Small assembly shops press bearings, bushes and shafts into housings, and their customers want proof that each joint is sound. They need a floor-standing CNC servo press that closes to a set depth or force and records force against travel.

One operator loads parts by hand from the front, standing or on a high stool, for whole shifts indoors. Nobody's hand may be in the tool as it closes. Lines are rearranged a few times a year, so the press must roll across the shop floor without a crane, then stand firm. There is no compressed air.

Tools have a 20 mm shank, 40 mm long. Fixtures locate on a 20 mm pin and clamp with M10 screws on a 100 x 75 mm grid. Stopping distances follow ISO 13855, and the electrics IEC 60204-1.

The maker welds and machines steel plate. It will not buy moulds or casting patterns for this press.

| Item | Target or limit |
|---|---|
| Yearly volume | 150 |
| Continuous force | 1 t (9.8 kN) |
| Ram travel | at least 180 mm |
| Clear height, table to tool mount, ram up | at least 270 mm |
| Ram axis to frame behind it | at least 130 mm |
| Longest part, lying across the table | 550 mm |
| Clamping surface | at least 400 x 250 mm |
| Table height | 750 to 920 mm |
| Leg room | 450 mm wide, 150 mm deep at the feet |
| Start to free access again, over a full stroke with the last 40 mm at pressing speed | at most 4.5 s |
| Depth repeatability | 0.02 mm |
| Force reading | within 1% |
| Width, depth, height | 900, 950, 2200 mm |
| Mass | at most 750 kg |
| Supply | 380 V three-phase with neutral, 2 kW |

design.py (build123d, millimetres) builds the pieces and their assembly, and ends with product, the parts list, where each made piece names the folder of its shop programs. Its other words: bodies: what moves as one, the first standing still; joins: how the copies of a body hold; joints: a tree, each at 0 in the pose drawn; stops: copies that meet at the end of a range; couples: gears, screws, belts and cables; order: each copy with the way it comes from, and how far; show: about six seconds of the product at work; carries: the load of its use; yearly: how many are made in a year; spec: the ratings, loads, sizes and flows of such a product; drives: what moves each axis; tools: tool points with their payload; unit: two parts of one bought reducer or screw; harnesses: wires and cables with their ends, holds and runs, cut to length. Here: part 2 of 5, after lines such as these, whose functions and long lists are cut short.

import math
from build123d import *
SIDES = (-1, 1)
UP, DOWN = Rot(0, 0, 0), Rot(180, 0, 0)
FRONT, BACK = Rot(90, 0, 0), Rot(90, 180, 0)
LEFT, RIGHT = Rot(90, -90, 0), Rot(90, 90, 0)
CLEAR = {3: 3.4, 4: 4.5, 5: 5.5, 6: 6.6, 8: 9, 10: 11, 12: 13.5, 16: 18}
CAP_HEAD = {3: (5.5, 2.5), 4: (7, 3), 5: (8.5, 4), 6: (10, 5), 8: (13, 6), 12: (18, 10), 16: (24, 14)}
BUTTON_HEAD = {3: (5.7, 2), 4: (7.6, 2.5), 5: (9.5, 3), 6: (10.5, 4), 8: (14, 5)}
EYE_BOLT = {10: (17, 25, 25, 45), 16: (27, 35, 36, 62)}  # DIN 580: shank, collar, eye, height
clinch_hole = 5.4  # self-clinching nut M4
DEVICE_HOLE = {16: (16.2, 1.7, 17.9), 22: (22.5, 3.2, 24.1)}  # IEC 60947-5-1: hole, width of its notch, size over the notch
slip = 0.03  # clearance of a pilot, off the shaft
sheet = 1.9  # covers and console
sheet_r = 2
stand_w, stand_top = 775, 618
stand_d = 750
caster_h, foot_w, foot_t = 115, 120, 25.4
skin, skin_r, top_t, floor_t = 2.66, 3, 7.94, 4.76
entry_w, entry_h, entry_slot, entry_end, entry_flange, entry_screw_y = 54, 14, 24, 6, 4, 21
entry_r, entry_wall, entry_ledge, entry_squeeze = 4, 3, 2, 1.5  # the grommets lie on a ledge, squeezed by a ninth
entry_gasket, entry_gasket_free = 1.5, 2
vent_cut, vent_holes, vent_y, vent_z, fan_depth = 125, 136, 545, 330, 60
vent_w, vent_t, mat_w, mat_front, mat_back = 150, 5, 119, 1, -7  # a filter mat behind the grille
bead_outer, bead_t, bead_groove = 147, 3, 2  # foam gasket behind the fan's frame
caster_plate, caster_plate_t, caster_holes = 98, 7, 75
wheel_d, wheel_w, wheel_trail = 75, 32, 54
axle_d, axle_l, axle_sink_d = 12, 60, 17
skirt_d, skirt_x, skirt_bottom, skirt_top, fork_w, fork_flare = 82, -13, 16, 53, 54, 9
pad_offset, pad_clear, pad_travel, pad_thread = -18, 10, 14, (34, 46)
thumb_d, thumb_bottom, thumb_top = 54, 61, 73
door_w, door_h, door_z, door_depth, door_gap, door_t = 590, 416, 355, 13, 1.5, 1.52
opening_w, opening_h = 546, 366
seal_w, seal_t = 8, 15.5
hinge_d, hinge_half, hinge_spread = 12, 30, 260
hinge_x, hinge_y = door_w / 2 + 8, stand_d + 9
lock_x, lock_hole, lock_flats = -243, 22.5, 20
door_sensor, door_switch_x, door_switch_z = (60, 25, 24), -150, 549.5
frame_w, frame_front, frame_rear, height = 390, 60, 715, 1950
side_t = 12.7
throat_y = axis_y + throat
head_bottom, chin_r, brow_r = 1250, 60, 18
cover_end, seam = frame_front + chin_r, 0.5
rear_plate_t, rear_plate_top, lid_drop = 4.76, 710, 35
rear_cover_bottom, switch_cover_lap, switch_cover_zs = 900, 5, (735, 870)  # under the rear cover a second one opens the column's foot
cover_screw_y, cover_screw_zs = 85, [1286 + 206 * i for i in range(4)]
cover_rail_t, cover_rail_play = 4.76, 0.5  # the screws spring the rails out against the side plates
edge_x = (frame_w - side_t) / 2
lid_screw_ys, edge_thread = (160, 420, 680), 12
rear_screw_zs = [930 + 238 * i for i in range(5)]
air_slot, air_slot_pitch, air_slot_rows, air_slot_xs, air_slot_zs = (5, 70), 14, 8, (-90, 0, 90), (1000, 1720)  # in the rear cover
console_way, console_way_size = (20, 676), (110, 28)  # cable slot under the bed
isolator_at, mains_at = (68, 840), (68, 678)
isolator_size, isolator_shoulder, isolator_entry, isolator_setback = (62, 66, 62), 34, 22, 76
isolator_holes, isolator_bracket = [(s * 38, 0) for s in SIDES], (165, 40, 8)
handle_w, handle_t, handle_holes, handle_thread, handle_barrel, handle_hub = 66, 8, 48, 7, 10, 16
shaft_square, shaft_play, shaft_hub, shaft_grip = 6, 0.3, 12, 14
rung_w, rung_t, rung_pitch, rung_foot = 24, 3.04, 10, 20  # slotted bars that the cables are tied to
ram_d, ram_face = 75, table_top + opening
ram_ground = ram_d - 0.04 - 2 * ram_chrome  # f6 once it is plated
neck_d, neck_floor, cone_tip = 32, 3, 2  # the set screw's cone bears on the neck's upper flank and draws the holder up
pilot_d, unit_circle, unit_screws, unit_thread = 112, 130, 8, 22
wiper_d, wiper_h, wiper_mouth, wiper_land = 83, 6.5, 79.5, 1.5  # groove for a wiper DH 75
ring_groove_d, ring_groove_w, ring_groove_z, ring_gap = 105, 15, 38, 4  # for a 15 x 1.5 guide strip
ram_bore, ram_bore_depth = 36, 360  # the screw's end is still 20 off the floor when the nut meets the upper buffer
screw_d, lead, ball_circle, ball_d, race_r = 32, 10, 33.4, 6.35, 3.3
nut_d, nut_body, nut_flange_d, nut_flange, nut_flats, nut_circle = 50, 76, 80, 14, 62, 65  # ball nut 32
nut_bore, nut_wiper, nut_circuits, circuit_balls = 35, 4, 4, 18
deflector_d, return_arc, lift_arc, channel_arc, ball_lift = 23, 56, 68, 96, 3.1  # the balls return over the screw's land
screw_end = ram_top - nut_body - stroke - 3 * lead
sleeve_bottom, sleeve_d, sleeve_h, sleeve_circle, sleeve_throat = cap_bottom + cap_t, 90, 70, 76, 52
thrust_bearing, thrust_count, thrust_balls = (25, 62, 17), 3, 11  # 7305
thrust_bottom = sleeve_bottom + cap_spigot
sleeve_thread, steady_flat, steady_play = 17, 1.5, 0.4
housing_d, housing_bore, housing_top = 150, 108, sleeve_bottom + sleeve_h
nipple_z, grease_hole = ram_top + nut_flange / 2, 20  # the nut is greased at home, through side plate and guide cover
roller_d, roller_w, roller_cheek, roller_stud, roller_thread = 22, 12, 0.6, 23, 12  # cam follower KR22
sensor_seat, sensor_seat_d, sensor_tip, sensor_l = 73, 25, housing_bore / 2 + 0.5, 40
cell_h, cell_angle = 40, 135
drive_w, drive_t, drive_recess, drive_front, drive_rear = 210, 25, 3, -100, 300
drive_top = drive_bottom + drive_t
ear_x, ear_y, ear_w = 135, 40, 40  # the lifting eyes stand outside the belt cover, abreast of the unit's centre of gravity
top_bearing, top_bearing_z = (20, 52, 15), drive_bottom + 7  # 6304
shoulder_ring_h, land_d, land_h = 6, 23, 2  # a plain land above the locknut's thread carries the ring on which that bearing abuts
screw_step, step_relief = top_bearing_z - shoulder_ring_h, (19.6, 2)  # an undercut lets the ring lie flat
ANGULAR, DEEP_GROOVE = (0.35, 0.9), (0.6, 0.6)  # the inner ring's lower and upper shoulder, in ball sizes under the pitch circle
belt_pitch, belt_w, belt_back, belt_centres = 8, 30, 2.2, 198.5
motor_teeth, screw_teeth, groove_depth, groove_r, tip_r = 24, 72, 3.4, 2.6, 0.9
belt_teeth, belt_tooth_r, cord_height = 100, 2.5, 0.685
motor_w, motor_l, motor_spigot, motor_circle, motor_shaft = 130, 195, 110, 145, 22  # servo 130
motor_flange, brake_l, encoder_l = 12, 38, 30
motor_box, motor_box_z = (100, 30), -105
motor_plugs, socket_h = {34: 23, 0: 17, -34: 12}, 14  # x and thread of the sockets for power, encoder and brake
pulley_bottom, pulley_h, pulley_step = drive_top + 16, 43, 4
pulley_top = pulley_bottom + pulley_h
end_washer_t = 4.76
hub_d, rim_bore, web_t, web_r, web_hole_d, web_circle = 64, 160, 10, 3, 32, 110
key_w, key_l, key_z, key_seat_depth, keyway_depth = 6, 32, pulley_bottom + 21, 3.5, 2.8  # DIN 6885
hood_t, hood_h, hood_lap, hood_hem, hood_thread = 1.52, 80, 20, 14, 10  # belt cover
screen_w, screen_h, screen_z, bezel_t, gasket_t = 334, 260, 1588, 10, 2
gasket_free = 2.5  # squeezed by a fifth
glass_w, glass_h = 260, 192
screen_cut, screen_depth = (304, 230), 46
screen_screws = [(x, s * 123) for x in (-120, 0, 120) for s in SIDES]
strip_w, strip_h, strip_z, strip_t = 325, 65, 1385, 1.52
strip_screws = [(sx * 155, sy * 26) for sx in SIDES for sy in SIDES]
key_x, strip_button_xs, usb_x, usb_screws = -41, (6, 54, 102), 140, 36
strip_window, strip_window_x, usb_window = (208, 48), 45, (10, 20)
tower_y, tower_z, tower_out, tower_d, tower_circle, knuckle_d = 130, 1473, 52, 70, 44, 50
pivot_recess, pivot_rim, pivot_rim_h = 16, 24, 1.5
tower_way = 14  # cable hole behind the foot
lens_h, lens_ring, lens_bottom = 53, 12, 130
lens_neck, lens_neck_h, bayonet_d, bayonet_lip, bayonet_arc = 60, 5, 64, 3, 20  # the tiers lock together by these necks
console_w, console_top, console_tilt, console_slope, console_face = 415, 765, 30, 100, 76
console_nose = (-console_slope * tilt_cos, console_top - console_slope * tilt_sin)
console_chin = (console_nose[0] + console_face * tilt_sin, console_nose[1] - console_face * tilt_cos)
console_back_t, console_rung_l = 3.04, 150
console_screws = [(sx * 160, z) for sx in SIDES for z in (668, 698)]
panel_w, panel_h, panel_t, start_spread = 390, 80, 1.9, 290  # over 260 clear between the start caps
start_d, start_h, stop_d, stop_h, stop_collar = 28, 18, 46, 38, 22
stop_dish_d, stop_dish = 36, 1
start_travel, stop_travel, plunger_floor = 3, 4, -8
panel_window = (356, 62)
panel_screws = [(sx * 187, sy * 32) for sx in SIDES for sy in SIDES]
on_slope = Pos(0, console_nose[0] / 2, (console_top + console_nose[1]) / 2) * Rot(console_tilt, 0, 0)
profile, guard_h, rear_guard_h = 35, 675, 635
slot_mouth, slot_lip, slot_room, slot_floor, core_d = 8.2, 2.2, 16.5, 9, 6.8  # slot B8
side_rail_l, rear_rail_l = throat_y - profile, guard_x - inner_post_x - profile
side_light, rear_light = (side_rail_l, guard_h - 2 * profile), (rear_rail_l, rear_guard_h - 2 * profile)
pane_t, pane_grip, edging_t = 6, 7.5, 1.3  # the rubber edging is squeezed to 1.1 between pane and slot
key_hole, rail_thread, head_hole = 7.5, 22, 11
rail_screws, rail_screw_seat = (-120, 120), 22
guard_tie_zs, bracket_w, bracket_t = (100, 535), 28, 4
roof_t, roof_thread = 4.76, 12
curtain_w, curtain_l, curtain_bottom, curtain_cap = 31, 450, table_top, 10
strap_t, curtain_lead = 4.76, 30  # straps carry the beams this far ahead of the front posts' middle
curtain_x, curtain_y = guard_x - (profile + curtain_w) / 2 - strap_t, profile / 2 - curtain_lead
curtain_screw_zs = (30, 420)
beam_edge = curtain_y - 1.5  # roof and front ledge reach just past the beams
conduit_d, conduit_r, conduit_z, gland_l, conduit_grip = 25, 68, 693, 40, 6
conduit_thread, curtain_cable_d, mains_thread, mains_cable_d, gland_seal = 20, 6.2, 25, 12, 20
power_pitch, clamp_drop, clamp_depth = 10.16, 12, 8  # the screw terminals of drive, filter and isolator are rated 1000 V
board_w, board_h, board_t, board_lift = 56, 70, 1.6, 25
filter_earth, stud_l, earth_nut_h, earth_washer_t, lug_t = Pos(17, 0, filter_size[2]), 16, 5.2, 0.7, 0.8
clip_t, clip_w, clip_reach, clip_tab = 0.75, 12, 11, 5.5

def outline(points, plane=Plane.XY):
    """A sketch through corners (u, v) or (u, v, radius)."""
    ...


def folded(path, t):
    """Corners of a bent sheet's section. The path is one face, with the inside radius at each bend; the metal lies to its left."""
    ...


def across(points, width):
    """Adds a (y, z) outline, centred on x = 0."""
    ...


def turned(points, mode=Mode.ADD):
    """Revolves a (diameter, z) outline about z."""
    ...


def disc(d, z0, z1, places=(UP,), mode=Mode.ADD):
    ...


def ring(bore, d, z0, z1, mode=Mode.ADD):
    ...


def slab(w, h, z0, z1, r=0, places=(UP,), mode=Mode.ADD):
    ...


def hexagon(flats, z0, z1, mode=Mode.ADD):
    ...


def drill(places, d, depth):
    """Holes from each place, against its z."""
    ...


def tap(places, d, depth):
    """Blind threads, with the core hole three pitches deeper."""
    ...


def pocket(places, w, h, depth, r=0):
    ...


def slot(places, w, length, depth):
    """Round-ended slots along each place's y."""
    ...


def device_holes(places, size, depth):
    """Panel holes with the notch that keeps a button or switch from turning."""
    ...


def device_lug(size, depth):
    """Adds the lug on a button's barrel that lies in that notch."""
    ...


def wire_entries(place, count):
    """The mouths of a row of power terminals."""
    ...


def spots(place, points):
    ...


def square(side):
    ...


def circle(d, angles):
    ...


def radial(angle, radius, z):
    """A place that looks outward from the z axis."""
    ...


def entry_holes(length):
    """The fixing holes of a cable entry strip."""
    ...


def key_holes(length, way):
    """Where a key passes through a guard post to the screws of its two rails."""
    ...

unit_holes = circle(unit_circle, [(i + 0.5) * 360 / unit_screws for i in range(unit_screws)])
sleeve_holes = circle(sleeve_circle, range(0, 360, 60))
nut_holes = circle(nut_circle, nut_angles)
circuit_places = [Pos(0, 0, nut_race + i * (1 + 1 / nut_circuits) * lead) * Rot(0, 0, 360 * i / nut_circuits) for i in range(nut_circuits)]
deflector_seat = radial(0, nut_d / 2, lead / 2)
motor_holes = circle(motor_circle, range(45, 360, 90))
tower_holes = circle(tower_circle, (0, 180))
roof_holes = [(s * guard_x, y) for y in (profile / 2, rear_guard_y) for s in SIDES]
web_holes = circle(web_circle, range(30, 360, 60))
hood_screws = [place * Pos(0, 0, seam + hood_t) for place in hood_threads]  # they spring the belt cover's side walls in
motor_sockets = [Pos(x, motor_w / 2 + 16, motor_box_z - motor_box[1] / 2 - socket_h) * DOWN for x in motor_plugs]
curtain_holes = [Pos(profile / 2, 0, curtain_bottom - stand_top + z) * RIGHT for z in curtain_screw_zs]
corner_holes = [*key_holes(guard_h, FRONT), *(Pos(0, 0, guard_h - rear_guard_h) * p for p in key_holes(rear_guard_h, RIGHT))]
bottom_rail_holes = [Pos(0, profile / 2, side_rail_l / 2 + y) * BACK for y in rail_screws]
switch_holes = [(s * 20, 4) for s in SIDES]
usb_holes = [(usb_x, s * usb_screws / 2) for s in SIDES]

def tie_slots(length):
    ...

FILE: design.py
def make_belt_cover():
    """A pan with open corners, drawn from the drive plate's underside; the short rear wall leaves the tension screw free."""
    x, top, skirt = drive_w / 2 + seam, drive_t + hood_h, drive_t - hood_lap
    front, rear = drive_front - seam, drive_rear + seam
    with BuildPart() as part:
        across(folded([(front, skirt), (front, top, sheet_r), (rear, top, sheet_r), (rear, drive_t + hood_hem)], hood_t), 2 * (x - sheet_r))
        sides = folded([(-x, skirt), (-x, top, sheet_r), (x, top, sheet_r), (x, skirt)], hood_t)
        extrude(outline(sides, Plane.XZ.offset(sheet_r - rear)), rear - front - 2 * sheet_r, dir=(0, -1, 0))
        drill(hood_screws, CLEAR[5], hood_t)
        pocket([Pos(0, ear_y, drive_t + 1)], 2 * ear_x, ear_w + 14, drive_t)  # clears the drive plate's ears
    return part.part


def pulley_d(teeth):
    """Outside diameter of an 8M pulley."""
    return belt_pitch * teeth / math.pi - 2 * cord_height


def groove_centres(teeth):
    """For the groove on +x: the centre of its root's arc, and those of the tooth tips on either side."""
    root, crest = pulley_d(teeth) / 2 - groove_depth + groove_r, pulley_d(teeth) / 2 - tip_r
    angle = math.degrees(math.acos((root ** 2 + crest ** 2 - (groove_r + tip_r) ** 2) / (2 * root * crest)))
    return Vector(root, 0), [Vector(*p) for p in circle(2 * crest, (-angle, angle))]


def toothed(teeth, z0, z1):
    root, tips = groove_centres(teeth)
    lands = [tip + tip.normalized() * tip_r for tip in tips]
    flanks = [root + (tip - root).normalized() * groove_r for tip in tips]
    with BuildLine(mode=Mode.PRIVATE) as tooth:
        RadiusArc(lands[0], flanks[0], -tip_r)
        ThreePointArc(flanks[0], root - Vector(groove_r, 0), flanks[1])
        RadiusArc(flanks[1], lands[1], -tip_r)
        RadiusArc(lands[1], lands[0].rotate(Axis.Z, 360 / teeth), -pulley_d(teeth) / 2)
    with BuildSketch(Plane.XY.offset(z0)) as shape:
        make_face([edge.rotate(Axis.Z, 360 * i / teeth) for i in range(teeth) for edge in tooth.edges()])
    extrude(shape.sketch, z1 - z0)


def keyed_bore(d, length):
    turned([(0, 0), (d + 1, 0), (d, 0.5), (d, length - 0.5), (d + 1, length), (0, length)], Mode.SUBTRACT)
    slab(d / 2 + keyway_depth, key_w, 0, length, places=[Pos((d / 2 + keyway_depth) / 2, 0)], mode=Mode.SUBTRACT)


def make_screw_pulley():
    """Bought, with its bore and keyway finished."""
    low, high = pulley_step, pulley_h - pulley_step
    with BuildPart() as part:
        toothed(screw_teeth, low, high)
        turned([(hub_d, high), (hub_d, low + web_t, web_r), (rim_bore, low + web_t, web_r), (rim_bore, high)], Mode.SUBTRACT)
        disc(hub_d, 0, pulley_h)
        drill(spots(Pos(0, 0, low + web_t), web_holes), web_hole_d, web_t)  # a key reaches the drive plate's screws through these
        keyed_bore(top_bearing[0], pulley_h)  # keyed hub 20
    return part.part


def make_motor_pulley():
    """Bought likewise; its two flanges guide the belt."""
    with BuildPart() as part:
        toothed(motor_teeth, pulley_step, pulley_h - pulley_step)
        for face, inward in ((0, 1), (pulley_h, -1)):
            turned([(d, face + inward * z) for d, z in ((0, 0), (60, 0), (70, 1), (70, pulley_step), (0, pulley_step))])
        keyed_bore(motor_shaft, pulley_h)  # keyed hub 22
    return part.part


def make_end_washer():
    with BuildPart() as part:
        ring(CLEAR[8], 34, 0, end_washer_t)
    return part.part


def make_steady_bush():
    """Limits the whip of the screw's free end, with more play than the ram's bore runs out; a flat lets the air by."""
    run = ram_bore - steady_play
    with BuildPart() as part:
        turned([(CLEAR[8], -20), (run - 3, -20), (run, -18), (run, -2), (run - 3, 0), (20, 0), (20, -15), (CLEAR[8], -15)])
        pocket([radial(0, ram_bore / 2, -10)], 20, 20, steady_flat)
    return part.part


# ---------------------------------------------------------------- covers and console

def make_front_cover():
    with BuildPart() as part:
        shell = [(cover_end + 1, height), (frame_front, height, brow_r - sheet), (frame_front, head_bottom, chin_r - sheet), (cover_end + 1, head_bottom)]
        across(folded(shell, sheet), frame_w)
        split(bisect_by=Plane.XZ.offset(-cover_end))
        screen, strip = Pos(0, frame_front, screen_z) * FRONT, Pos(0, frame_front, strip_z) * FRONT
        pocket([screen], *screen_cut, sheet, 2)
        drill(spots(screen, screen_screws), CLEAR[4], sheet)
        drill(spots(strip, strip_screws), clinch_hole, sheet)
        pocket([strip * Pos(strip_window_x, 0)], *strip_window, sheet, 4)
    return part.part


def make_cover_rail():
    front, low, high = frame_front + sheet, cover_screw_zs[0] - 12, cover_screw_zs[-1] + 16
    with BuildPart() as part:
        across([(front, high), (front, head_bottom + chin_r), (cover_screw_y - 9, low), (cover_screw_y + 12, low, 3), (cover_screw_y + 12, high, 3)], cover_rail_t)
        drill([Pos(cover_rail_t / 2, cover_screw_y, z) * RIGHT for z in cover_screw_zs], 5, cover_rail_t)
    return part.part


def make_lid():
    with BuildPart() as part:
        across(folded([(frame_rear, height - lid_drop), (frame_rear, height, sheet_r), (cover_end + seam, height)], sheet), frame_w)
        drill([Pos(s * edge_x, y, height) for s in SIDES for y in lid_screw_ys], CLEAR[5], sheet)
    return part.part


def make_rear_cover():
    top = height - lid_drop - seam
    with BuildPart() as part:
        slab(frame_w, top - rear_cover_bottom, -sheet, 0, 2, [Pos(0, (top + rear_cover_bottom) / 2)])
        drill([Pos(s * edge_x, z) for s in SIDES for z in rear_screw_zs], CLEAR[5], sheet)
        slot([Pos(x, z + air_slot_pitch * i) * Rot(0, 0, 90) for x in air_slot_xs for z in air_slot_zs for i in range(air_slot_rows)], *air_slot, sheet)
    return part.part


def make_switch_cover():
    """Carries the isolator's handle; behind it lie the mains clamps and the cable entries."""
    top, bottom = rear_cover_bottom - seam, rear_plate_top - switch_cover_lap
    with BuildPart() as part:
        slab(frame_w, top - bottom, -sheet, 0, 2, [Pos(0, (top + bottom) / 2)])
        drill([Pos(s * edge_x, z) for s in SIDES for z in switch_cover_zs], CLEAR[5], sheet)
        drill([Pos(*isolator_at)], DEVICE_HOLE[22][0], sheet)
        drill(spots(Pos(*isolator_at), square(handle_holes)), CLEAR[4], sheet)
    return part.part


def make_control_strip():
    with BuildPart() as part:
        slab(strip_w, strip_h, -strip_t, 0, 2)
        drill(spots(UP, strip_screws), CLEAR[4], strip_t)
        device_holes([Pos(x, 0) for x in (key_x, *strip_button_xs)], 16, strip_t)  # 16 hole
        pocket([Pos(usb_x, 0)], *usb_window, strip_t, 1)
        drill(spots(UP, usb_holes), CLEAR[3], strip_t)
    return part.part


console_section = folded([(frame_front, console_top), (0, console_top, sheet_r), (*console_nose, sheet_r),
                          (*console_chin, sheet_r), (frame_front, console_chin[1])], sheet)


def make_console_shell():
    with BuildPart() as part:
        across(console_section, console_w)
        pocket([on_slope], *panel_window, sheet, 5)
        drill(spots(on_slope, panel_screws), clinch_hole, sheet)
    return part.part


def make_console_end():
    with BuildPart() as part:
        across(console_section[len(console_section) // 2:], sheet)
        drill([Pos(sheet / 2, curtain_y, conduit_z) * RIGHT], conduit_thread + 0.5, sheet)  # gland M20
    return part.part


def make_console_back():
    with BuildPart() as part:
        slab(console_w - 2 * sheet, console_top - console_chin[1] - 2 * sheet, -console_back_t, 0, places=[Pos(0, (console_top + console_chin[1]) / 2)])
        drill(spots(UP, console_screws), CLEAR[6], console_back_t)
        pocket([Pos(*console_way)], *console_way_size, console_back_t, 10)
    return part.part


def make_console_tie_bar():
    with BuildPart() as part:
        slab(console_rung_l, rung_w, -rung_t / 2, rung_t / 2)
        tie_slots(console_rung_l)
    return part.part


def make_console_plate():
    with BuildPart() as part:
        slab(panel_w, panel_h, -panel_t, 0, 2)
        drill(spots(UP, panel_screws), CLEAR[4], panel_t)
        device_holes([Pos(s * start_spread / 2, 0) for s in (-1, 0, 1)], 22, panel_t)  # 22 hole
    return part.part


# ---------------------------------------------------------------- guards

def guard_section():
    """The four-slot profile."""
    face, mouth, room = profile / 2, slot_mouth / 2, slot_room / 2
    half = [(face, mouth), (face - slot_lip, mouth), (face - slot_lip, room), (face - slot_floor + room - mouth, room), (face - slot_floor, mouth)]
    groove = outline([*half, *((u, -v) for u, v in half[::-1])])
    with BuildSketch() as shape:
        RectangleRounded(profile, profile, 2)
        with PolarLocations(0, 4):
            add(groove, mode=Mode.SUBTRACT)
        Circle(core_d / 2, mode=Mode.SUBTRACT)
        with Locations(*square(profile - 9.5)):
            Circle(2.5, mode=Mode.SUBTRACT)
    return shape.sketch


def rail_mouths(length):
    return [DOWN, Pos(0, 0, length)]


def guard_post(length, holes):
    """Adds a post with a key hole for the screw of each rail."""
    extrude(guard_section(), length)
    drill(holes, key_hole, profile)


def guard_rail(length):
    """Adds a rail whose core is tapped M8 at both ends."""
    extrude(guard_section(), length)
    drill(rail_mouths(length), 8, rail_thread)


def make_front_post():
    with BuildPart() as part:
        guard_post(guard_h, key_holes(guard_h, FRONT))
        drill(curtain_holes, CLEAR[4], profile)
        drill([Pos(0, 0, guard_h)], 8, roof_thread)
    return part.part


def make_corner_post():
    """Takes the rails and panes of both the side and the rear."""
    with BuildPart() as part:
        guard_post(guard_h, corner_holes)
        drill([Pos(0, 0, guard_h)], 8, roof_thread)
    return part.part


def make_inner_post():
    with BuildPart() as part:
        guard_post(rear_guard_h, key_holes(rear_guard_h, RIGHT))
    return part.part


def make_top_rail():
    with BuildPart() as part:
        guard_rail(side_rail_l)
    return part.part


def make_bottom_rail():
    with BuildPart() as part:
        guard_rail(side_rail_l)
        drill(bottom_rail_holes, CLEAR[6], profile)
        drill(bottom_rail_holes, head_hole, rail_screw_seat)
    return part.part


def make_rear_rail():
    with BuildPart() as part:
        guard_rail(rear_rail_l)
    return part.part


def guard_pane(clear_w, clear_h):
    with BuildPart() as part:
        with BuildSketch():
            Rectangle(clear_w + 2 * pane_grip, clear_h + 2 * pane_grip)
        extrude(amount=pane_t / 2, both=True)
    return part.part


def make_side_pane():
    return guard_pane(*side_light)


def make_rear_pane():
    return guard_pane(*rear_light)


def make_guard_roof():
    """Lies on the guards, and closes the tool space between them, the top beam and the head."""
    x, gap, rear = stand_w / 2 - 1, frame_w / 2 + 1, throat_y + profile - 1
    with BuildPart() as part:
        extrude(outline([(-x, beam_edge, 6), (x, beam_edge, 6), (x, rear), (gap, rear), (gap, frame_front - 1),
                         (-gap, frame_front - 1), (-gap, rear), (-x, rear)]), roof_t)
        drill(spots(Pos(0, 0, roof_t), roof_holes), CLEAR[8], roof_t)
    return part.part


def make_curtain_strap():
    """Carries a curtain bar ahead of its post."""
    front = curtain_y - curtain_w / 2
    with BuildPart() as part:
        slab(strap_t, profile - front, 0, curtain_l, places=[Pos(0, (profile + front) / 2)])
        drill([Pos(strap_t / 2, profile / 2, z) * RIGHT for z in curtain_screw_zs], 4, strap_t)
        drill([Pos(strap_t / 2, curtain_y, z) * RIGHT for z in curtain_screw_zs], CLEAR[4], strap_t)
    return part.part


# ---------------------------------------------------------------- bought: fasteners

def shank(d, length):
    tip = min(0.12 * d, 0.6)
    return [(0, -length), (d - 2 * tip, -length), (d, tip - length), (d, 0)]


def make_cap_screw(d, length):
    head, key = CAP_HEAD[d]
    with BuildPart() as part:
        turned([*shank(d, length), (head, 0), (head, 0.9 * d), (head - 0.2 * d, d), (0, d)])
        hexagon(key, 0.45 * d, d, Mode.SUBTRACT)
    return part.part


def make_button_screw(d, length):
    (head, key), high = BUTTON_HEAD[d], 0.55 * d
    with BuildPart() as part:
        turned([*shank(d, length), (head, 0), (head, 0.15 * high), (0.78 * head, 0.72 * high, 0.6 * d), (0.47 * head, high), (0, high)])
        hexagon(key, 0.4 * high, high, Mode.SUBTRACT)
    return part.part


def make_set_screw(d, length):
    with BuildPart() as part:
        turned([*shank(d, length), (0, 0)])
        hexagon(d / 2, -0.7 * d, 0, Mode.SUBTRACT)
    return part.part


def make_cone_set_screw(d, length):
    """ISO 4027, from its point upward."""
    with BuildPart() as part:
        turned([(0, 0), (cone_tip, 0), (d, (d - cone_tip) / 2), (d, length), (0, length)])
        hexagon(d / 2, length - 0.7 * d, length, Mode.SUBTRACT)
    return part.part


def make_hex_bolt(d, length, flats, high):
    with BuildPart() as part:
        turned([*shank(d, length), (0, 0)])
        hexagon(flats, 0, high)
    return part.part


def make_nut(d, flats, high):
    with BuildPart() as part:
        hexagon(flats, 0, high)
        drill([DOWN], d, high)
    return part.part


def make_clinch_nut():
    with BuildPart() as part:
        turned([(4, -0.9), (clinch_hole, -0.9), (clinch_hole, 0), (7.9, 0), (7.9, 2), (4, 2)])
    return part.part


def make_ring(bore, d, high):
    with BuildPart() as part:
        ring(bore, d, 0, high)
    return part.part


def make_toothed_washer():
    """DIN 6797 A, for M6."""
    with BuildPart() as part:
        ring(6.4, 11, 0, earth_washer_t)
        pocket([radial(a, 5.5, 0) for a in range(0, 360, 45)], 1.6, 2, 1.1)
    return part.part


def make_dowel(d, length):
    with BuildPart() as part:
        disc(d, 0, length)
        chamfer(part.edges().filter_by(GeomType.CIRCLE), d / 10)
    return part.part


def make_parallel_key():
    """DIN 6885 A 6 x 6, from the floor of its seat."""
    with BuildPart() as part:
        with BuildSketch():
            SlotOverall(key_l, key_w, rotation=90)
        extrude(amount=key_w)
    return part.part


def make_slot_nut():
    """Slot nut B8 M6; z = 0 lies under the slot's lips."""
    with BuildPart() as part:
        section = [(-8, 0), (-8, -2.5), (-5.5, -5), (5.5, -5), (8, -2.5), (8, 0), (3.9, 0), (3.9, 1.5), (-3.9, 1.5), (-3.9, 0)]
        extrude(outline(section, Plane.XZ), 8, both=True)
        drill([Pos(0, 0, 1.5)], 6, 6.5)
    return part.part


def make_pane_edging(clear_w, clear_h):
    """A rubber channel laid round a pane's edge."""
    w, h = clear_w + 2 * pane_grip, clear_h + 2 * pane_grip
    with BuildPart() as part:
        slab(w + 2 * edging_t, h + 2 * edging_t, -pane_t / 2 - edging_t, pane_t / 2 + edging_t)
        slab(w, h, -pane_t / 2, pane_t / 2, mode=Mode.SUBTRACT)
        slab(clear_w, clear_h, -pane_t, pane_t, mode=Mode.SUBTRACT)
    return part.part


def make_guard_bracket():
    with BuildPart() as part:
        extrude(outline([(0, 0), (profile, 0), (profile, bracket_t), (bracket_t, profile), (0, profile)]), bracket_w / 2, both=True)
        slab(profile, profile, 3 - bracket_w / 2, bracket_w / 2 - 3, places=[Pos(bracket_t + profile / 2, bracket_t + profile / 2)], mode=Mode.SUBTRACT)
        drill([Pos(profile / 2, bracket_t) * BACK, Pos(bracket_t, profile / 2) * RIGHT], CLEAR[6], bracket_t)
    return part.part


def make_eye_bolt(d):
    """DIN 580; the ring lies in the yz plane."""
    length, collar, eye, high = EYE_BOLT[d]
    thick = (high - eye) / 2
    with BuildPart() as part:
        turned([*shank(d, length), (collar, 0), (collar, 0.45 * thick), (0.63 * collar, thick), (0, thick)])
        with Locations(Pos(0, 0, high / 2) * Rot(0, 90, 0)):
            Torus((high - thick) / 2, thick / 2)
    return part.part


def make_grease_nipple():
    with BuildPart() as part:
        turned([(0, -5), (6, -5), (6, 1), (4.5, 3), (4.5, 5), (6.5, 7), (4, 10), (0, 10)])
        hexagon(7, 0, 3)
    return part.part


def make_blanking_plug():
    """Its bead springs out behind the side plate."""
    neck, tip = grease_hole - 0.2, -side_t - 3
    with BuildPart() as part:
        turned([(0, 0), (neck - 2, 0), (neck - 2, tip), (neck - 1, tip), (neck + 1.2, -side_t - 0.6), (neck, -side_t), (neck, 0),
                (neck + 4, 0), (neck + 4, 1.5, 1), (0, 1.5)])
    return part.part


def make_grommet():
    """Pushed in from one side; its ribs grip the hole."""
    with BuildPart() as part:
        ring(8, tower_way, -12, 0)
        ring(8, tower_way + 5, 0, 2)
        for z in (-11, -8, -5):
            turned([(tower_way, z), (tower_way + 0.8, z + 2), (tower_way, z + 2)])
    return part.part


def make_shield_clip(cable_d, screw):
    """A P-clip, drawn from its screw; the cable runs along y."""
    loop = [Pos(-clip_reach, 0, cable_d / 2 + clip_t) * FRONT]
    with BuildPart() as part:
        slab(clip_reach + clip_tab, clip_w, 0, 2 * clip_t, places=[Pos((clip_tab - clip_reach) / 2, 0)])
        disc(cable_d + 2 * clip_t, -clip_w / 2, clip_w / 2, loop)
        disc(cable_d, -clip_w / 2, clip_w / 2, loop, Mode.SUBTRACT)
        drill([DOWN], CLEAR[screw], 2 * clip_t)
    return part.part


def make_board_spacer():
    with BuildPart() as part:
        hexagon(5.5, 0, board_lift)
        disc(3, -6, 0)
        drill([Pos(0, 0, board_lift)], 3, 7)
    return part.part


# ---------------------------------------------------------------- bought: casters and door hardware

def make_caster_plate():
    under = caster_h - caster_plate_t
    with BuildPart() as part:
        slab(caster_plate, caster_plate, under, caster_h, 8)
        disc(70, under - 6, under)
        disc(20, under - 16, under - 6)
        drill(spots(Pos(0, 0, caster_h), square(caster_holes)), CLEAR[8], caster_plate_t)
    return part.part


def make_caster_body():
    """A die casting: the skirt round the pad, and the fork, whose cheeks flare toward the axle."""
    top, axle, pad = caster_h - caster_plate_t - 6, Pos(wheel_trail, 0, wheel_d / 2) * FRONT, [Pos(pad_offset, 0)]
    with BuildPart() as skirt:
        turned([(0, skirt_bottom), (skirt_d, skirt_bottom, 3), (skirt_d, skirt_top - 2, 3), (skirt_d - 5, skirt_top + 3), (skirt_d - 7, top, 10), (0, top)])
    cheek = [(fork_w / 2 + fork_flare, 0), (fork_w / 2 + fork_flare, 33, 12), (fork_w / 2, 46, 20), (fork_w / 2, caster_h)]
    with BuildPart() as fork:
        across([*cheek, *((-u, *rest) for u, *rest in cheek[::-1])], 2 * wheel_d)
        extrude(outline([(skirt_x, skirt_bottom + 1), (68, skirt_bottom + 4, 8), (63, 84, 22), (38, top, 20), (skirt_x, top)], Plane.XZ), fork_w, both=True, mode=Mode.INTERSECT)
        rim = [f for f in fork.faces() if abs(f.center().Y) < 1 and f.center().X > skirt_x + 1]
        fillet([e for f in rim for e in f.edges() if abs(e.center().Y) > 1], 5)
    with BuildPart() as part:
        add([Pos(skirt_x, 0) * skirt.part, fork.part])
        disc(wheel_d + 8, -wheel_w / 2 - 1, wheel_w / 2 + 1, [axle], Mode.SUBTRACT)
        disc(axle_sink_d, fork_w / 2, fork_w, [axle, axle * DOWN], Mode.SUBTRACT)
        disc(axle_d, -axle_l / 2, axle_l / 2, [axle])
        slab(thumb_d + 3, 30, -skirt_d, skirt_d, 4, [Pos(pad_offset, 0, skirt_top + 15) * FRONT], Mode.SUBTRACT)  # window for the thumb wheel
        drill([Pos(0, 0, top)], 20.1, 10)
        disc(58, skirt_bottom, pad_thread[0], pad, Mode.SUBTRACT)
        disc(12, *pad_thread, pad, Mode.SUBTRACT)
        disc(thumb_d + 2, pad_thread[1], thumb_bottom, pad, Mode.SUBTRACT)
    return part.part


def make_caster_wheel():
    with BuildPart() as part:
        turned([(axle_d + 0.1, -wheel_w / 2), (wheel_d, -wheel_w / 2, 12), (wheel_d, wheel_w / 2, 12), (axle_d + 0.1, wheel_w / 2)])
    return part.part


def make_caster_pad():
    with BuildPart() as part:
        turned([(0, pad_clear), (55, pad_clear, 2), (55, 24), (40, 30), (12, 30), (12, thumb_bottom), (thumb_d, thumb_bottom), (thumb_d, thumb_top), (0, thumb_top)])
        disc(12, thumb_bottom, thumb_top, spots(UP, circle(thumb_d + 2, range(0, 360, 45))), Mode.SUBTRACT)
    return part.part


def make_hinge_pin():
    """The half of a weld-on hinge that stays on the stand."""
    with BuildPart() as part:
        disc(hinge_d, -hinge_half, 0)
        slab(6, hinge_y - stand_d, -hinge_half, 0, places=[Pos(0, (stand_d - hinge_y) / 2)])
        disc(6.9, 0, 20)
    return part.part


def make_hinge_socket():
    with BuildPart() as part:
        disc(hinge_d, 0, hinge_half)
        slab(hinge_x - door_w / 2, 4, 0, hinge_half, places=[Pos((door_w / 2 - hinge_x) / 2, 0)])
        drill([DOWN], 7, 22)
    return part.part


def make_door_seal():
    with BuildPart() as part:
        slab(opening_w + 2 * seal_w, opening_h + 2 * seal_w, 0, seal_t, 8 + seal_w)
        slab(opening_w, opening_h, 0, seal_t, 8, mode=Mode.SUBTRACT)
    return part.part


def make_lock_body():
    with BuildPart() as part:
        turned([(14, -door_gap - door_depth - skin), (22, -door_gap - door_depth - skin), (22, 0), (28, 0), (26, 4), (14, 4)])
        pocket([Pos(s * (lock_flats / 2 + 1), 0) for s in SIDES], 2, lock_flats, door_gap + door_depth + skin)
    return part.part


def make_lock_cam():
    behind = -door_gap - door_depth - skin
    with BuildPart() as part:
        disc(13.9, behind, 0)
        slab(7, 7, 0, 4)
        slab(52, 18, behind - 4, behind, 4, [Pos(16, 0)])
    return part.part


def make_door_sensor():
    wide, high, deep = door_sensor
    with BuildPart() as part:
        slab(wide, high, -deep, 0, 2)
        drill(spots(UP, switch_holes), 4, 12)
    return part.part


def vent_bead():
    with BuildSketch() as shape:
        RectangleRounded(bead_outer, bead_outer, 5)
        RectangleRounded(vent_cut, vent_cut, 3, mode=Mode.SUBTRACT)
        with Locations(*square(vent_holes)):
            Circle(3.5, mode=Mode.SUBTRACT)
    return shape.sketch


def make_vent_gasket():
    with BuildPart() as part:
        extrude(vent_bead(), bead_t)
    return part.part


def make_filter_mat():
    with BuildPart() as part:
        slab(mat_w, mat_w, mat_back, mat_front)
    return part.part


def grille_barbs(mode=Mode.ADD):
    slab(30, mat_w + 1, mat_front, mat_front + 1.5, mode=mode)


def make_vent_grille():
    """Snaps into the frame over the mat; its louvres slope down and out."""
    with BuildPart() as part:
        slab(mat_w - 0.2, mat_w - 0.2, mat_front, vent_t)
        grille_barbs()
        slab(mat_w - 9, 6, -vent_t, vent_t, places=[Pos(0, 10.4 * i, (mat_front + vent_t) / 2) * Rot(35, 0, 0) for i in range(-5, 6)], mode=Mode.SUBTRACT)
    return part.part


def vent_frame(depth):
    """Adds the frame that holds a mat and its grille."""
    slab(vent_w, vent_w, 0, vent_t, 6)
    extrude(vent_bead(), bead_groove, mode=Mode.SUBTRACT)
    slab(vent_cut - 1, vent_cut - 1, -depth, 0, 4)
    disc(114, -depth, mat_back, mode=Mode.SUBTRACT)
    slab(mat_w, mat_w, mat_back, vent_t, mode=Mode.SUBTRACT)
    grille_barbs(Mode.SUBTRACT)
    drill(spots(Pos(0, 0, vent_t), square(vent_holes)), CLEAR[4], vent_t)


def make_outlet_filter():
    with BuildPart() as part:
        vent_frame(3 - mat_back)
    return part.part


def make_filter_fan():
    with BuildPart() as part:
        vent_frame(fan_depth)
        disc(45, -fan_depth, 25 - fan_depth)
        slab(36, 24, -0.6, 0.6, 4, [Rot(0, 0, 360 * i / 7) * Pos(36, 0, 15 - fan_depth) * Rot(35, 0, 0) for i in range(7)])  # blades
        slab(116, 5, -fan_depth, 4 - fan_depth, places=[Rot(0, 0, a) for a in (0, 45, 90, 135)])
    return part.part


def make_entry_frame(entry):
    length = entry[2]
    slot_l = length - 2 * entry_end
    with BuildPart() as part:
        slab(length, entry_w, 0, entry_flange, 10)
        slab(slot_l + 2 * entry_wall, entry_slot + 2 * entry_wall, entry_flange, entry_h, entry_r + entry_wall)
        pocket([Pos(0, 0, entry_h)], slot_l, entry_slot, entry_h - entry_ledge, entry_r)
        pocket([Pos(0, 0, entry_ledge)], slot_l - entry_ledge, entry_slot - 2 * entry_ledge, entry_ledge, entry_r)
        drill(spots(Pos(0, 0, entry_flange), entry_holes(length)), CLEAR[5], entry_flange)
    return part.part


def make_entry_gasket(entry):
    length = entry[2]
    with BuildPart() as part:
        slab(length, entry_w, -entry_gasket_free, 0, 10)
        pocket([UP], length - 2 * entry_end, entry_slot, entry_gasket_free, entry_r)
        drill(spots(UP, entry_holes(length)), CLEAR[5], entry_gasket_free)
    return part.part


def make_entry_seal(entry):
    x, _, length = entry
    with BuildPart() as part:
        slab(length - 2 * (entry_end - entry_squeeze), entry_slot + 2 * entry_squeeze, entry_ledge, entry_h, entry_r + entry_squeeze)
        for name, at in entry_xs[entry].items():
            drill([Pos(at - x, 0, entry_h)], cable_ds[name], entry_h)
    return part.part


# ---------------------------------------------------------------- bought: drive train

def key_seat(d, z):
    slot([radial(0, d / 2, z)], key_w, key_l, key_seat_depth)


def ball_race():
    """One turn of the groove, from +x upward."""
    with BuildPart() as race:
        with BuildLine():
            Helix(lead, lead, ball_circle / 2)
        with BuildSketch(Plane.XZ), Locations((ball_circle / 2, 0)):
            Circle(race_r)
        sweep(is_frenet=True)
    return race.part


def make_ball_screw():
    """32 x 10, right hand, with machined ends; z = 0 is the shoulder under the thrust bearings."""
    end, top, step = screw_end - thrust_bottom, pulley_top - 1 - thrust_bottom, screw_step - thrust_bottom
    race, (neck, neck_l) = ball_race(), step_relief
    with BuildPart() as part:
        turned([(0, end - 14.5), (20 - slip, end - 14.5), (20 - slip, end), (screw_d, end), (screw_d, 0), (thrust_bearing[0], 0),
                (thrust_bearing[0], step - land_h), (land_d, step - land_h), (land_d, step), (neck, step, 0.3), (neck, step + neck_l - 0.75),
                (top_bearing[0], step + neck_l), (top_bearing[0], top - 1), (top_bearing[0] - 2, top), (0, top)])
        for turn in range(-1, int(-end / lead) - 2):
            add(Pos(0, 0, end + (turn - 0.5) * lead) * race, mode=Mode.SUBTRACT)
        key_seat(top_bearing[0], key_z - thrust_bottom)
        tap([Pos(0, 0, top), Pos(0, 0, end - 14.5) * DOWN], 8, 18)
    return part.part


def make_ball_nut():
    """With a wiper at each end; the grease passes from the flange into the race."""
    race, port = ball_race(), [radial(0, nut_flats / 2, nut_flange / 2)]
    with BuildPart() as part:
        disc(nut_flange_d, 0, nut_flange)
        slab(nut_flats, nut_flange_d, 0, nut_flange, mode=Mode.INTERSECT)
        disc(nut_d - slip, -nut_body, 0)
        drill([Pos(0, 0, nut_flange)], screw_d + 0.1, nut_flange + nut_body)
        disc(nut_bore, nut_wiper - nut_body, nut_flange - nut_wiper, mode=Mode.SUBTRACT)
        for place in circuit_places:
            add(place * race, mode=Mode.SUBTRACT)
            drill([place * deflector_seat], deflector_d, nut_d / 2)
        drill(spots(Pos(0, 0, nut_flange), nut_holes), CLEAR[8], nut_flange)
        drill(port, 6, 8)
        drill(port, 3, nut_flats / 2)
    return part.part


def ball_centre(angle):
    """On a circuit of one turn: about angle 0 the balls rise out of the groove and fall back by one lead."""
    back = math.sin(math.pi * max(-0.5, min(0.5, angle / return_arc)))
    lift = ball_lift * math.cos(math.pi * min(0.5, abs(angle) / lift_arc)) ** 2
    return Vector(ball_circle / 2 + lift, 0, lead * (angle / 360 + (1 - back) / 2)).rotate(Axis.Z, angle)


def make_ball_deflector():
    """A plug in the nut's wall, with the S-shaped channel that closes a circuit; the ram's bore keeps it in."""
    path = Edge.make_spline([ball_centre(a) for a in range(-channel_arc // 2, channel_arc // 2 + 1, 6)])
    with BuildPart() as part:
        ring(nut_bore, nut_d - slip, lead / 2 - deflector_d, lead / 2 + deflector_d)
        disc(deflector_d, -nut_d / 2, 0, [deflector_seat], Mode.INTERSECT)
        with BuildSketch(Plane(path @ 0, z_dir=path % 0)):
            Circle(race_r)
        sweep(path=path, is_frenet=True, mode=Mode.SUBTRACT)
    return part.part


def make_nut_balls():
    path = Edge.make_spline([ball_centre(a) for a in range(-180, 180, 6)], periodic=True)
    with BuildPart() as part:
        with Locations(*[path @ (i / circuit_balls) for i in range(circuit_balls)]):
            Sphere(ball_d / 2)
    return part.part


def make_guide_ring():
    """A strip laid round the groove in the ram's head; its joint faces the roller's slot."""
    with BuildPart() as part:
        ring(ring_groove_d, housing_bore - slip, 0.1, ring_groove_w - 0.1)
        pocket([radial(0, housing_bore / 2, ring_groove_w / 2) * Rot(0, 0, 30)], ring_gap, 2 * ring_groove_w, 5)
    return part.part


def make_wiper():
    """Its lip points down, out of the nose."""
    with BuildPart() as part:
        turned([(ram_ground, 0), (ram_d + 1.5, 0), (wiper_mouth - 1, wiper_land), (wiper_d, wiper_land), (wiper_d, wiper_h), (ram_d + 3, wiper_h), (ram_ground, 1)])
    return part.part


def ball_row(bore, d):
    """The pitch circle of a bearing, and the size of its balls."""
    return (bore + d) / 2, 0.3 * (d - bore)


def bearing_seals(bore, d, wide, shoulders):
    """Adds the outer ring's two seals, which end just clear of the inner ring's shoulders."""
    pitch, ball = ball_row(bore, d)
    for z, shoulder in zip((0.5, wide - 1.5), shoulders):
        ring(pitch - shoulder * ball + 0.6, d, z, z + 1)


def make_inner_ring(bore, d, wide, shoulders):
    pitch, ball = ball_row(bore, d)
    with BuildPart() as part:
        for z, shoulder in zip((0, wide / 2), shoulders):
            ring(bore, pitch - shoulder * ball, z, z + wide / 2)
        with Locations((0, 0, wide / 2)):
            Torus(pitch / 2, ball / 2 + slip, mode=Mode.SUBTRACT)
    return part.part

def make_outer_ring(bore, d, wide, shoulders):
    pitch, ball = ball_row(bore, d)
    with BuildPart() as part:
        for z, shoulder in zip((wide / 2, 0), shoulders):
            ring(pitch + shoulder * ball, d, z, z + wide / 2)
        with Locations((0, 0, wide / 2)):
            Torus(pitch / 2, ball / 2 + slip, mode=Mode.SUBTRACT)
        bearing_seals(bore, d, wide, shoulders)
    return part.part


def make_top_bearing_outer():
    bore, d, wide = top_bearing
    pitch, ball = ball_row(bore, d)
    with BuildPart() as part:
        ring(pitch + DEEP_GROOVE[0] * ball, d, 0, wide)
        with Locations((0, 0, wide / 2)):
            Torus(pitch / 2, ball / 2)
        bearing_seals(*top_bearing, DEEP_GROOVE)
    return part.part


def make_bearing_balls(bore, d, wide, count):
    """In their cage."""
    pitch, ball = ball_row(bore, d)
    with BuildPart() as part:
        ring(pitch - 0.2 * ball, pitch + 0.2 * ball, wide / 2 - 0.3 * ball, wide / 2 + 0.3 * ball)
        with Locations((0, 0, wide / 2)), PolarLocations(pitch / 2, count):
            Sphere(ball / 2)
    return part.part


def make_locknut():
    with BuildPart() as part:
        ring(25, 38, 0, 7)
        pocket([radial(a, 19, 3.5) for a in range(0, 360, 90)], 5, 7, 2)
    return part.part


def make_load_cell():
    """A through-hole shear-web cell: the hub takes the bearing sleeve, the rim sits on the housing."""
    with BuildPart() as part:
        turned([(46, -4), (sleeve_throat - slip, -4), (sleeve_throat - slip, 0), (sleeve_d, 0), (sleeve_d, 14), (104, 14), (104, -4), (pilot_d - slip, -4),
                (pilot_d - slip, 0), (housing_d - slip, 0), (housing_d - slip, cell_h), (104, cell_h), (104, 24), (sleeve_d, 24), (sleeve_d, cell_h - 2),
                (60, cell_h - 2), (60, 24), (46, 24)])
        drill(spots(DOWN, unit_holes), CLEAR[8], cell_h)
        drill(spots(DOWN, sleeve_holes), CLEAR[6], cell_h)
        drill(spots(Pos(0, 0, cell_h), sleeve_holes), 11, 12)
        disc(12, -1, 12, [radial(cell_angle, housing_d / 2, cell_h / 2 - 2)])
    return part.part


def make_guide_roller():
    top = roller_w + 2 * roller_cheek
    with BuildPart() as part:
        disc(10, -roller_stud, 0)
        disc(17.5, 0, top)
        disc(roller_d, roller_cheek, top - roller_cheek)
        hexagon(5, top - 5, top, Mode.SUBTRACT)
    return part.part


def make_sensor():
    with BuildPart() as part:
        disc(12, 0, sensor_l)
    return part.part


def make_motor_case():
    """From the flange down: stator, spring-set brake and encoder cap; the sockets face down from a box at the rear."""
    brake = encoder_l + brake_l - motor_l
    with BuildPart() as part:
        slab(motor_w, motor_w, -motor_flange, 0, 8)
        disc(motor_spigot - slip, 0, 6)
        turned([(0, -motor_l), (94, -motor_l, 6), (100, encoder_l - motor_l), (100, -motor_flange), (0, -motor_flange)])
        for top, bottom in ((-motor_flange, brake + 1), (brake, brake - brake_l)):
            with BuildSketch(Plane.XY.offset(top)) as section:
                Rectangle(motor_w, motor_w)
                with Locations(*square(motor_w)):
                    RectangleRounded(46, 46, 9, mode=Mode.SUBTRACT)
            extrude(section.sketch, bottom - top)
        slab(*motor_box, -5, 32, 4, [Pos(0, motor_w / 2, motor_box_z) * BACK])
        for mouth, d in zip(motor_sockets, motor_plugs.values()):
            disc(d, -socket_h, 0, [mouth])
            drill([mouth], d - 2, socket_h - 2)
            disc(d - 5, -socket_h, 0, [mouth])  # contact insert
        drill(spots(UP, motor_holes), CLEAR[8], motor_flange)
        drill([Pos(0, 0, 6)], 28.1, 40)
    return part.part


def make_motor_shaft():
    shoulder, top = pulley_bottom - drive_top, pulley_top - 1 - drive_top
    with BuildPart() as part:
        turned([(0, -34), (28, -34), (28, shoulder), (motor_shaft, shoulder), (motor_shaft, top - 1), (motor_shaft - 2, top), (0, top)])
        key_seat(motor_shaft, key_z - drive_top)
        tap([Pos(0, 0, top)], 8, 18)
    return part.part


def belt_loop(grow):
    """A sketch round both pulleys' tips, grown outward."""
    big, small = pulley_d(screw_teeth) / 2 + grow, pulley_d(motor_teeth) / 2 + grow
    sin = (big - small) / belt_centres
    cos = math.sqrt(1 - sin * sin)
    with BuildSketch() as shape:
        with BuildLine():
            near = ThreePointArc((-big * cos, big * sin), (0, -big), (big * cos, big * sin))
            far = ThreePointArc((small * cos, belt_centres + small * sin), (0, belt_centres + small), (-small * cos, belt_centres + small * sin))
            Line(near @ 1, far @ 0)
            Line(far @ 1, near @ 0)
        make_face()
    return shape.sketch


def make_belt():
    """The teeth are evenly spaced along the cord; the first lies in the screw pulley's front groove."""
    back, inside, cord = belt_loop(belt_back), belt_loop(0), belt_loop(cord_height).wire()
    first = cord.param_at_point((0, -pulley_d(screw_teeth) / 2 - cord_height))
    row = belt_loop(groove_r - groove_depth).wire()
    with BuildPart() as part:
        with BuildSketch():
            add(back)
            add(inside, mode=Mode.SUBTRACT)
            with Locations(*[row.closest_points(cord @ ((first + i / belt_teeth) % 1))[0] for i in range(belt_teeth)]):
                Circle(belt_tooth_r)
        extrude(amount=belt_w / 2, both=True)
    return part.part


# ---------------------------------------------------------------- bought: controls

def make_panel_pc():
    with BuildPart() as part:
        slab(screen_w, screen_h, 0, bezel_t, 4)
        pocket([Pos(0, 0, bezel_t)], glass_w - 6, glass_h - 6, 5)
        front = part.faces().sort_by(Axis.Z)[-1]
        chamfer(front.inner_wires()[0].edges(), 3)
        chamfer(part.faces().sort_by(Axis.Z)[-1].outer_wire().edges(), 1.5)
        slab(glass_w, glass_h, bezel_t - 6, bezel_t - 4, mode=Mode.SUBTRACT)
        slab(screen_cut[0] - 2, screen_cut[1] - 2, -screen_depth, 0, 3)
        for place, _, mouth in screen_sockets.values():
            pocket([place], *mouth)
        drill(spots(DOWN, screen_screws), 4, 8)
    return part.part


def make_screen_glass():
    with BuildPart() as part:
        slab(glass_w, glass_h, bezel_t - 6, bezel_t - 4)
    return part.part


def make_screen_gasket():
    with BuildPart() as part:
        slab(screen_w, screen_h, -gasket_free, 0, 4)
        pocket([UP], *screen_cut, gasket_free, 2)
        drill(spots(UP, screen_screws), CLEAR[4], gasket_free)
    return part.part


def make_strip_button():
    with BuildPart() as part:
        slab(31, 24, 0, 6, 2)
        disc(16, -30, 0)
        device_lug(16, strip_t - 0.2)
        pocket([Pos(0, 0, 6)], 27.2, 20.2, 5, 1.5)
    return part.part


def make_strip_lens():
    with BuildPart() as part:
        slab(27, 20, 3, 11, 1.5)
        fillet(part.faces().sort_by(Axis.Z)[-1].edges(), 1)
    return part.part


def make_key_switch():
    with BuildPart() as part:
        turned([(0, -30), (16, -30), (16, 0), (25, 0), (25, 6), (22, 9), (16.1, 9), (16.1, 2), (0, 2)])
        device_lug(16, strip_t - 0.2)
    return part.part


def make_key():
    with BuildPart() as part:
        disc(16, 2, 10)
        slab(2, 7, 10, 16)
        disc(20, -1, 1, [Pos(0, 0, 24) * RIGHT])
        disc(5, -1, 1, [Pos(0, 0, 29) * RIGHT], Mode.SUBTRACT)
    return part.part


def make_key_ring():
    with BuildPart() as part:
        Torus(9, 0.7)
    return part.part


def make_spare_key():
    with BuildPart() as part:
        disc(16, -1, 1, [Pos(0, -4)])
        slab(6, 22, -1, 1, 1, [Pos(0, -19)])
        disc(4, -1, 1, mode=Mode.SUBTRACT)
    return part.part


def make_usb_socket():
    with BuildPart() as part:
        slab(12, 44, -strip_t - 8, -strip_t, 3)
        slab(9.6, 19.6, -30, 0.5, 1)
        pocket([Pos(0, 0, 0.5)], 5.2, 12.6, 10)
        drill([Pos(0, s * usb_screws / 2, -strip_t) for s in SIDES], 3, 8)
    return part.part


def make_button_body(collar_d, collar_h, cap_d=0):
    """The barrel and collar of a 22 device; a flush cap lies in a recess of the collar."""
    with BuildPart() as part:
        turned([(0, -16), (22, -16), (22, 0), (collar_d, 0), (collar_d, collar_h, 1), (18.1, collar_h), (18.1, plunger_floor), (0, plunger_floor)])
        device_lug(22, panel_t - 0.2)
        if cap_d:
            drill([Pos(0, 0, collar_h)], cap_d + 0.3, 8)
    return part.part


def make_start_cap():
    with BuildPart() as part:
        turned([(0, plunger_floor + start_travel), (18, plunger_floor + start_travel), (18, start_h - 6), (start_d, start_h - 6), (start_d, start_h, 1.5), (0, start_h)])
    return part.part


def make_stop_cap():
    foot, under = plunger_floor + stop_travel, stop_collar + stop_travel + 1
    with BuildPart() as part:
        turned([(0, foot), (18, foot), (18, under), (stop_d, under, 1), (stop_d, stop_h, 4), (stop_dish_d, stop_h),
                (stop_dish_d - 4 * stop_dish, stop_h - stop_dish), (0, stop_h - stop_dish)])
    return part.part


def make_contact_block():
    """Screws onto a 22 device behind the panel."""
    with BuildPart() as part:
        disc(30, -14, 0)
        slab(30, 38, -40, -14, 2)
        drill([UP], 22, 16)
    return part.part


def make_isolator():
    """Base-mounted. The wires enter from above and below; the screws of their clamps lie in the two shoulders."""
    wide, high, deep = isolator_size
    with BuildPart() as part:
        footed(*isolator_size, (wide + 24, high), isolator_holes)
        drill([Pos(0, 0, deep)], shaft_hub + 0.1, shaft_grip)
        for side, facing in zip(SIDES, (FRONT, BACK)):
            pocket([Pos(0, side * high / 2, deep)], wide, high / 3, deep - isolator_shoulder)
            wire_entries(Pos(0, side * high / 2, isolator_entry) * facing, 5)
            drill([Pos(power_pitch * i, side * (high / 2 - 6), isolator_shoulder) for i in range(-2, 3)], 7, 2)
    return part.part


def make_isolator_shaft():
    """Drawn from the switch's face; its pointed square finds the handle as the cover goes on."""
    reach = isolator_setback - isolator_size[2] - handle_barrel + shaft_grip
    with BuildPart() as part:
        disc(shaft_hub, -shaft_grip, 0)
        slab(shaft_square, shaft_square, 0, reach)
        chamfer(part.faces().sort_by(Axis.Z)[-1].edges(), 2)
    return part.part


def make_isolator_plate():
    with BuildPart() as part:
        slab(handle_w, handle_w, 0, handle_t, 5)
        disc(22, -handle_barrel, 0)
        drill([Pos(0, 0, handle_t)], handle_hub + 0.1, handle_t + handle_barrel)
        drill(spots(DOWN, square(handle_holes)), 4, handle_thread)
    return part.part


def make_isolator_knob():
    with BuildPart() as part:
        turned([(0, -handle_barrel), (handle_hub, -handle_barrel), (handle_hub, handle_t), (50, handle_t), (48, 16), (0, 16)])
        pocket([Pos(0, 0, -handle_barrel) * DOWN], shaft_square + shaft_play, shaft_square + shaft_play, shaft_grip + 2)
        slab(12, 54, 16, 34, 4)
        drill([Pos(6, -16, 25) * RIGHT], 8, 12)  # for a padlock
    return part.part


def make_gland(thread, cable_d, conduit=False):
    """Its seal grips the cable."""
    with BuildPart() as part:
        turned([(cable_d, -12), (thread, -12), (thread, 0), (28, 0), (28, 12), (34, 12), (34, gland_l - 6), (29, gland_l), (cable_d, gland_l)])
        hexagon(33, 0, 8)
        drill([Pos(0, 0, gland_l - gland_seal)], thread - 7, gland_l)
        if conduit:
            drill([Pos(0, 0, gland_l)], conduit_d, conduit_grip)
    return part.part


def make_conduit():
    """Corrugated; it starts in the curtain's foot, drops, and bends toward -x into the console's gland."""
    drop = curtain_bottom - curtain_cap + conduit_grip - conduit_z
    reach = curtain_x - console_w / 2 - gland_l + conduit_grip
    with BuildPart() as part:
        with BuildLine(Plane.XZ) as way:
            FilletPolyline((0, 0), (0, -drop), (-reach, -drop), radius=conduit_r)
        path = way.wire()
        with BuildSketch():
            Circle(conduit_d / 2 - 1.2)
            Circle(9, mode=Mode.SUBTRACT)
        sweep(path=path)
        ribs = int(path.length / 6)
        steps = [(3 + (path.length - 6) * i / ribs) / path.length for i in range(ribs + 1)]
        with BuildSketch(*[Plane(path @ t, z_dir=path % t).offset(-1.8) for t in steps]):
            Circle(conduit_d / 2)
            Circle(10, mode=Mode.SUBTRACT)
        extrude(amount=3.6)
    return part.part


def make_curtain_bar():
    """Its back, at +x, lies on the strap; the beams leave toward -x."""
    with BuildPart() as part:
        slab(curtain_w, curtain_w, 0, curtain_l, 3)
        pocket([Pos(-curtain_w / 2, 0, curtain_l / 2) * LEFT], 20, curtain_l, 2)
        pocket([Pos(-8, s * curtain_w / 2, curtain_l / 2) * (BACK if s > 0 else FRONT) for s in SIDES], 1.5, curtain_l, 1)
        drill([Pos(curtain_w / 2, 0, z) * RIGHT for z in curtain_screw_zs], 4, 12)
    return part.part


def make_curtain_window():
    with BuildPart() as part:
        slab(2, 20, 0, curtain_l, places=[Pos(1 - curtain_w / 2, 0)])
    return part.part


def make_curtain_cap():
    with BuildPart() as part:
        slab(curtain_w, curtain_w, 0, curtain_cap, 3)
        chamfer(part.faces().sort_by(Axis.Z)[-1].edges(), 2)
    return part.part


def make_curtain_foot():
    with BuildPart() as part:
        slab(curtain_w, curtain_w, 0, curtain_cap, 3)
        drill([DOWN], conduit_d, conduit_grip)
    return part.part


def make_tower_foot():
    """Drawn about the swivel; the wall lies toward -x."""
    wall = Pos(-tower_out, 0) * RIGHT
    with BuildPart() as part:
        disc(56, 0, 6, [wall])
        slab(28, 34, 6, tower_out - 28, 4, [wall])
        slab(14, 34, 6, tower_out, places=[wall * Pos(7, 0)])
        disc(knuckle_d, -14, 0, [FRONT])
        drill(spots(wall * Pos(0, 0, 6), tower_holes), CLEAR[4], 6)
        drill([FRONT], 6, 14)
    return part.part


def make_tower_knuckle():
    with BuildPart() as part:
        disc(knuckle_d, 0, 14, [FRONT])
        fillet(part.faces().sort_by(Axis.Y)[0].edges(), 4)
        slab(22, 11, 20, 30, places=[Pos(0, -5.5)])
        disc(22, 28, 48)
        drill([Pos(0, 0, 48)], 18, 10)
        disc(pivot_rim, 14, 14 + pivot_rim_h, [FRONT])
        drill([Pos(0, -14, 0) * FRONT], 6.1, 14)
        drill([Pos(0, -14 - pivot_rim_h, 0) * FRONT], pivot_recess, 3 + pivot_rim_h)
    return part.part


def make_tower_pivot():
    with BuildPart() as part:
        turned([(0, -18), (13, -18, 2), (13, -14), (6, -14), (6, 11), (13, 11), (13, 15, 2), (0, 15)])
    return part.part


def make_tower_pole():
    return make_ring(14, 18, 42)


def bayonet(face, z0, start, mode=Mode.ADD):
    """Three arcs round a neck that stands on this face, from z0 to its end: its lugs, or their room in the socket."""
    for angle in range(start, 360, 120):
        section = [(lens_neck / 2 - 1, z0), (bayonet_d / 2, z0), (bayonet_d / 2, lens_neck_h), (lens_neck / 2 - 1, lens_neck_h)]
        revolve(face * Rot(0, 0, angle) * outline(section, Plane.XZ), Axis(face), bayonet_arc, mode=mode)


def bayonet_socket(face):
    bayonet(face, 0, bayonet_arc, Mode.SUBTRACT)
    bayonet(face, bayonet_lip, 0, Mode.SUBTRACT)


def make_tower_base():
    with BuildPart() as part:
        turned([(0, 80), (18, 80), (18, 70), (23, 70), (25, 80), (tower_d - 4, 80, 5), (tower_d, lens_bottom), (0, lens_bottom)])
        drill([Pos(0, 0, lens_bottom)], lens_neck, lens_neck_h + 1)
        bayonet_socket(Pos(0, 0, lens_bottom) * DOWN)
    return part.part
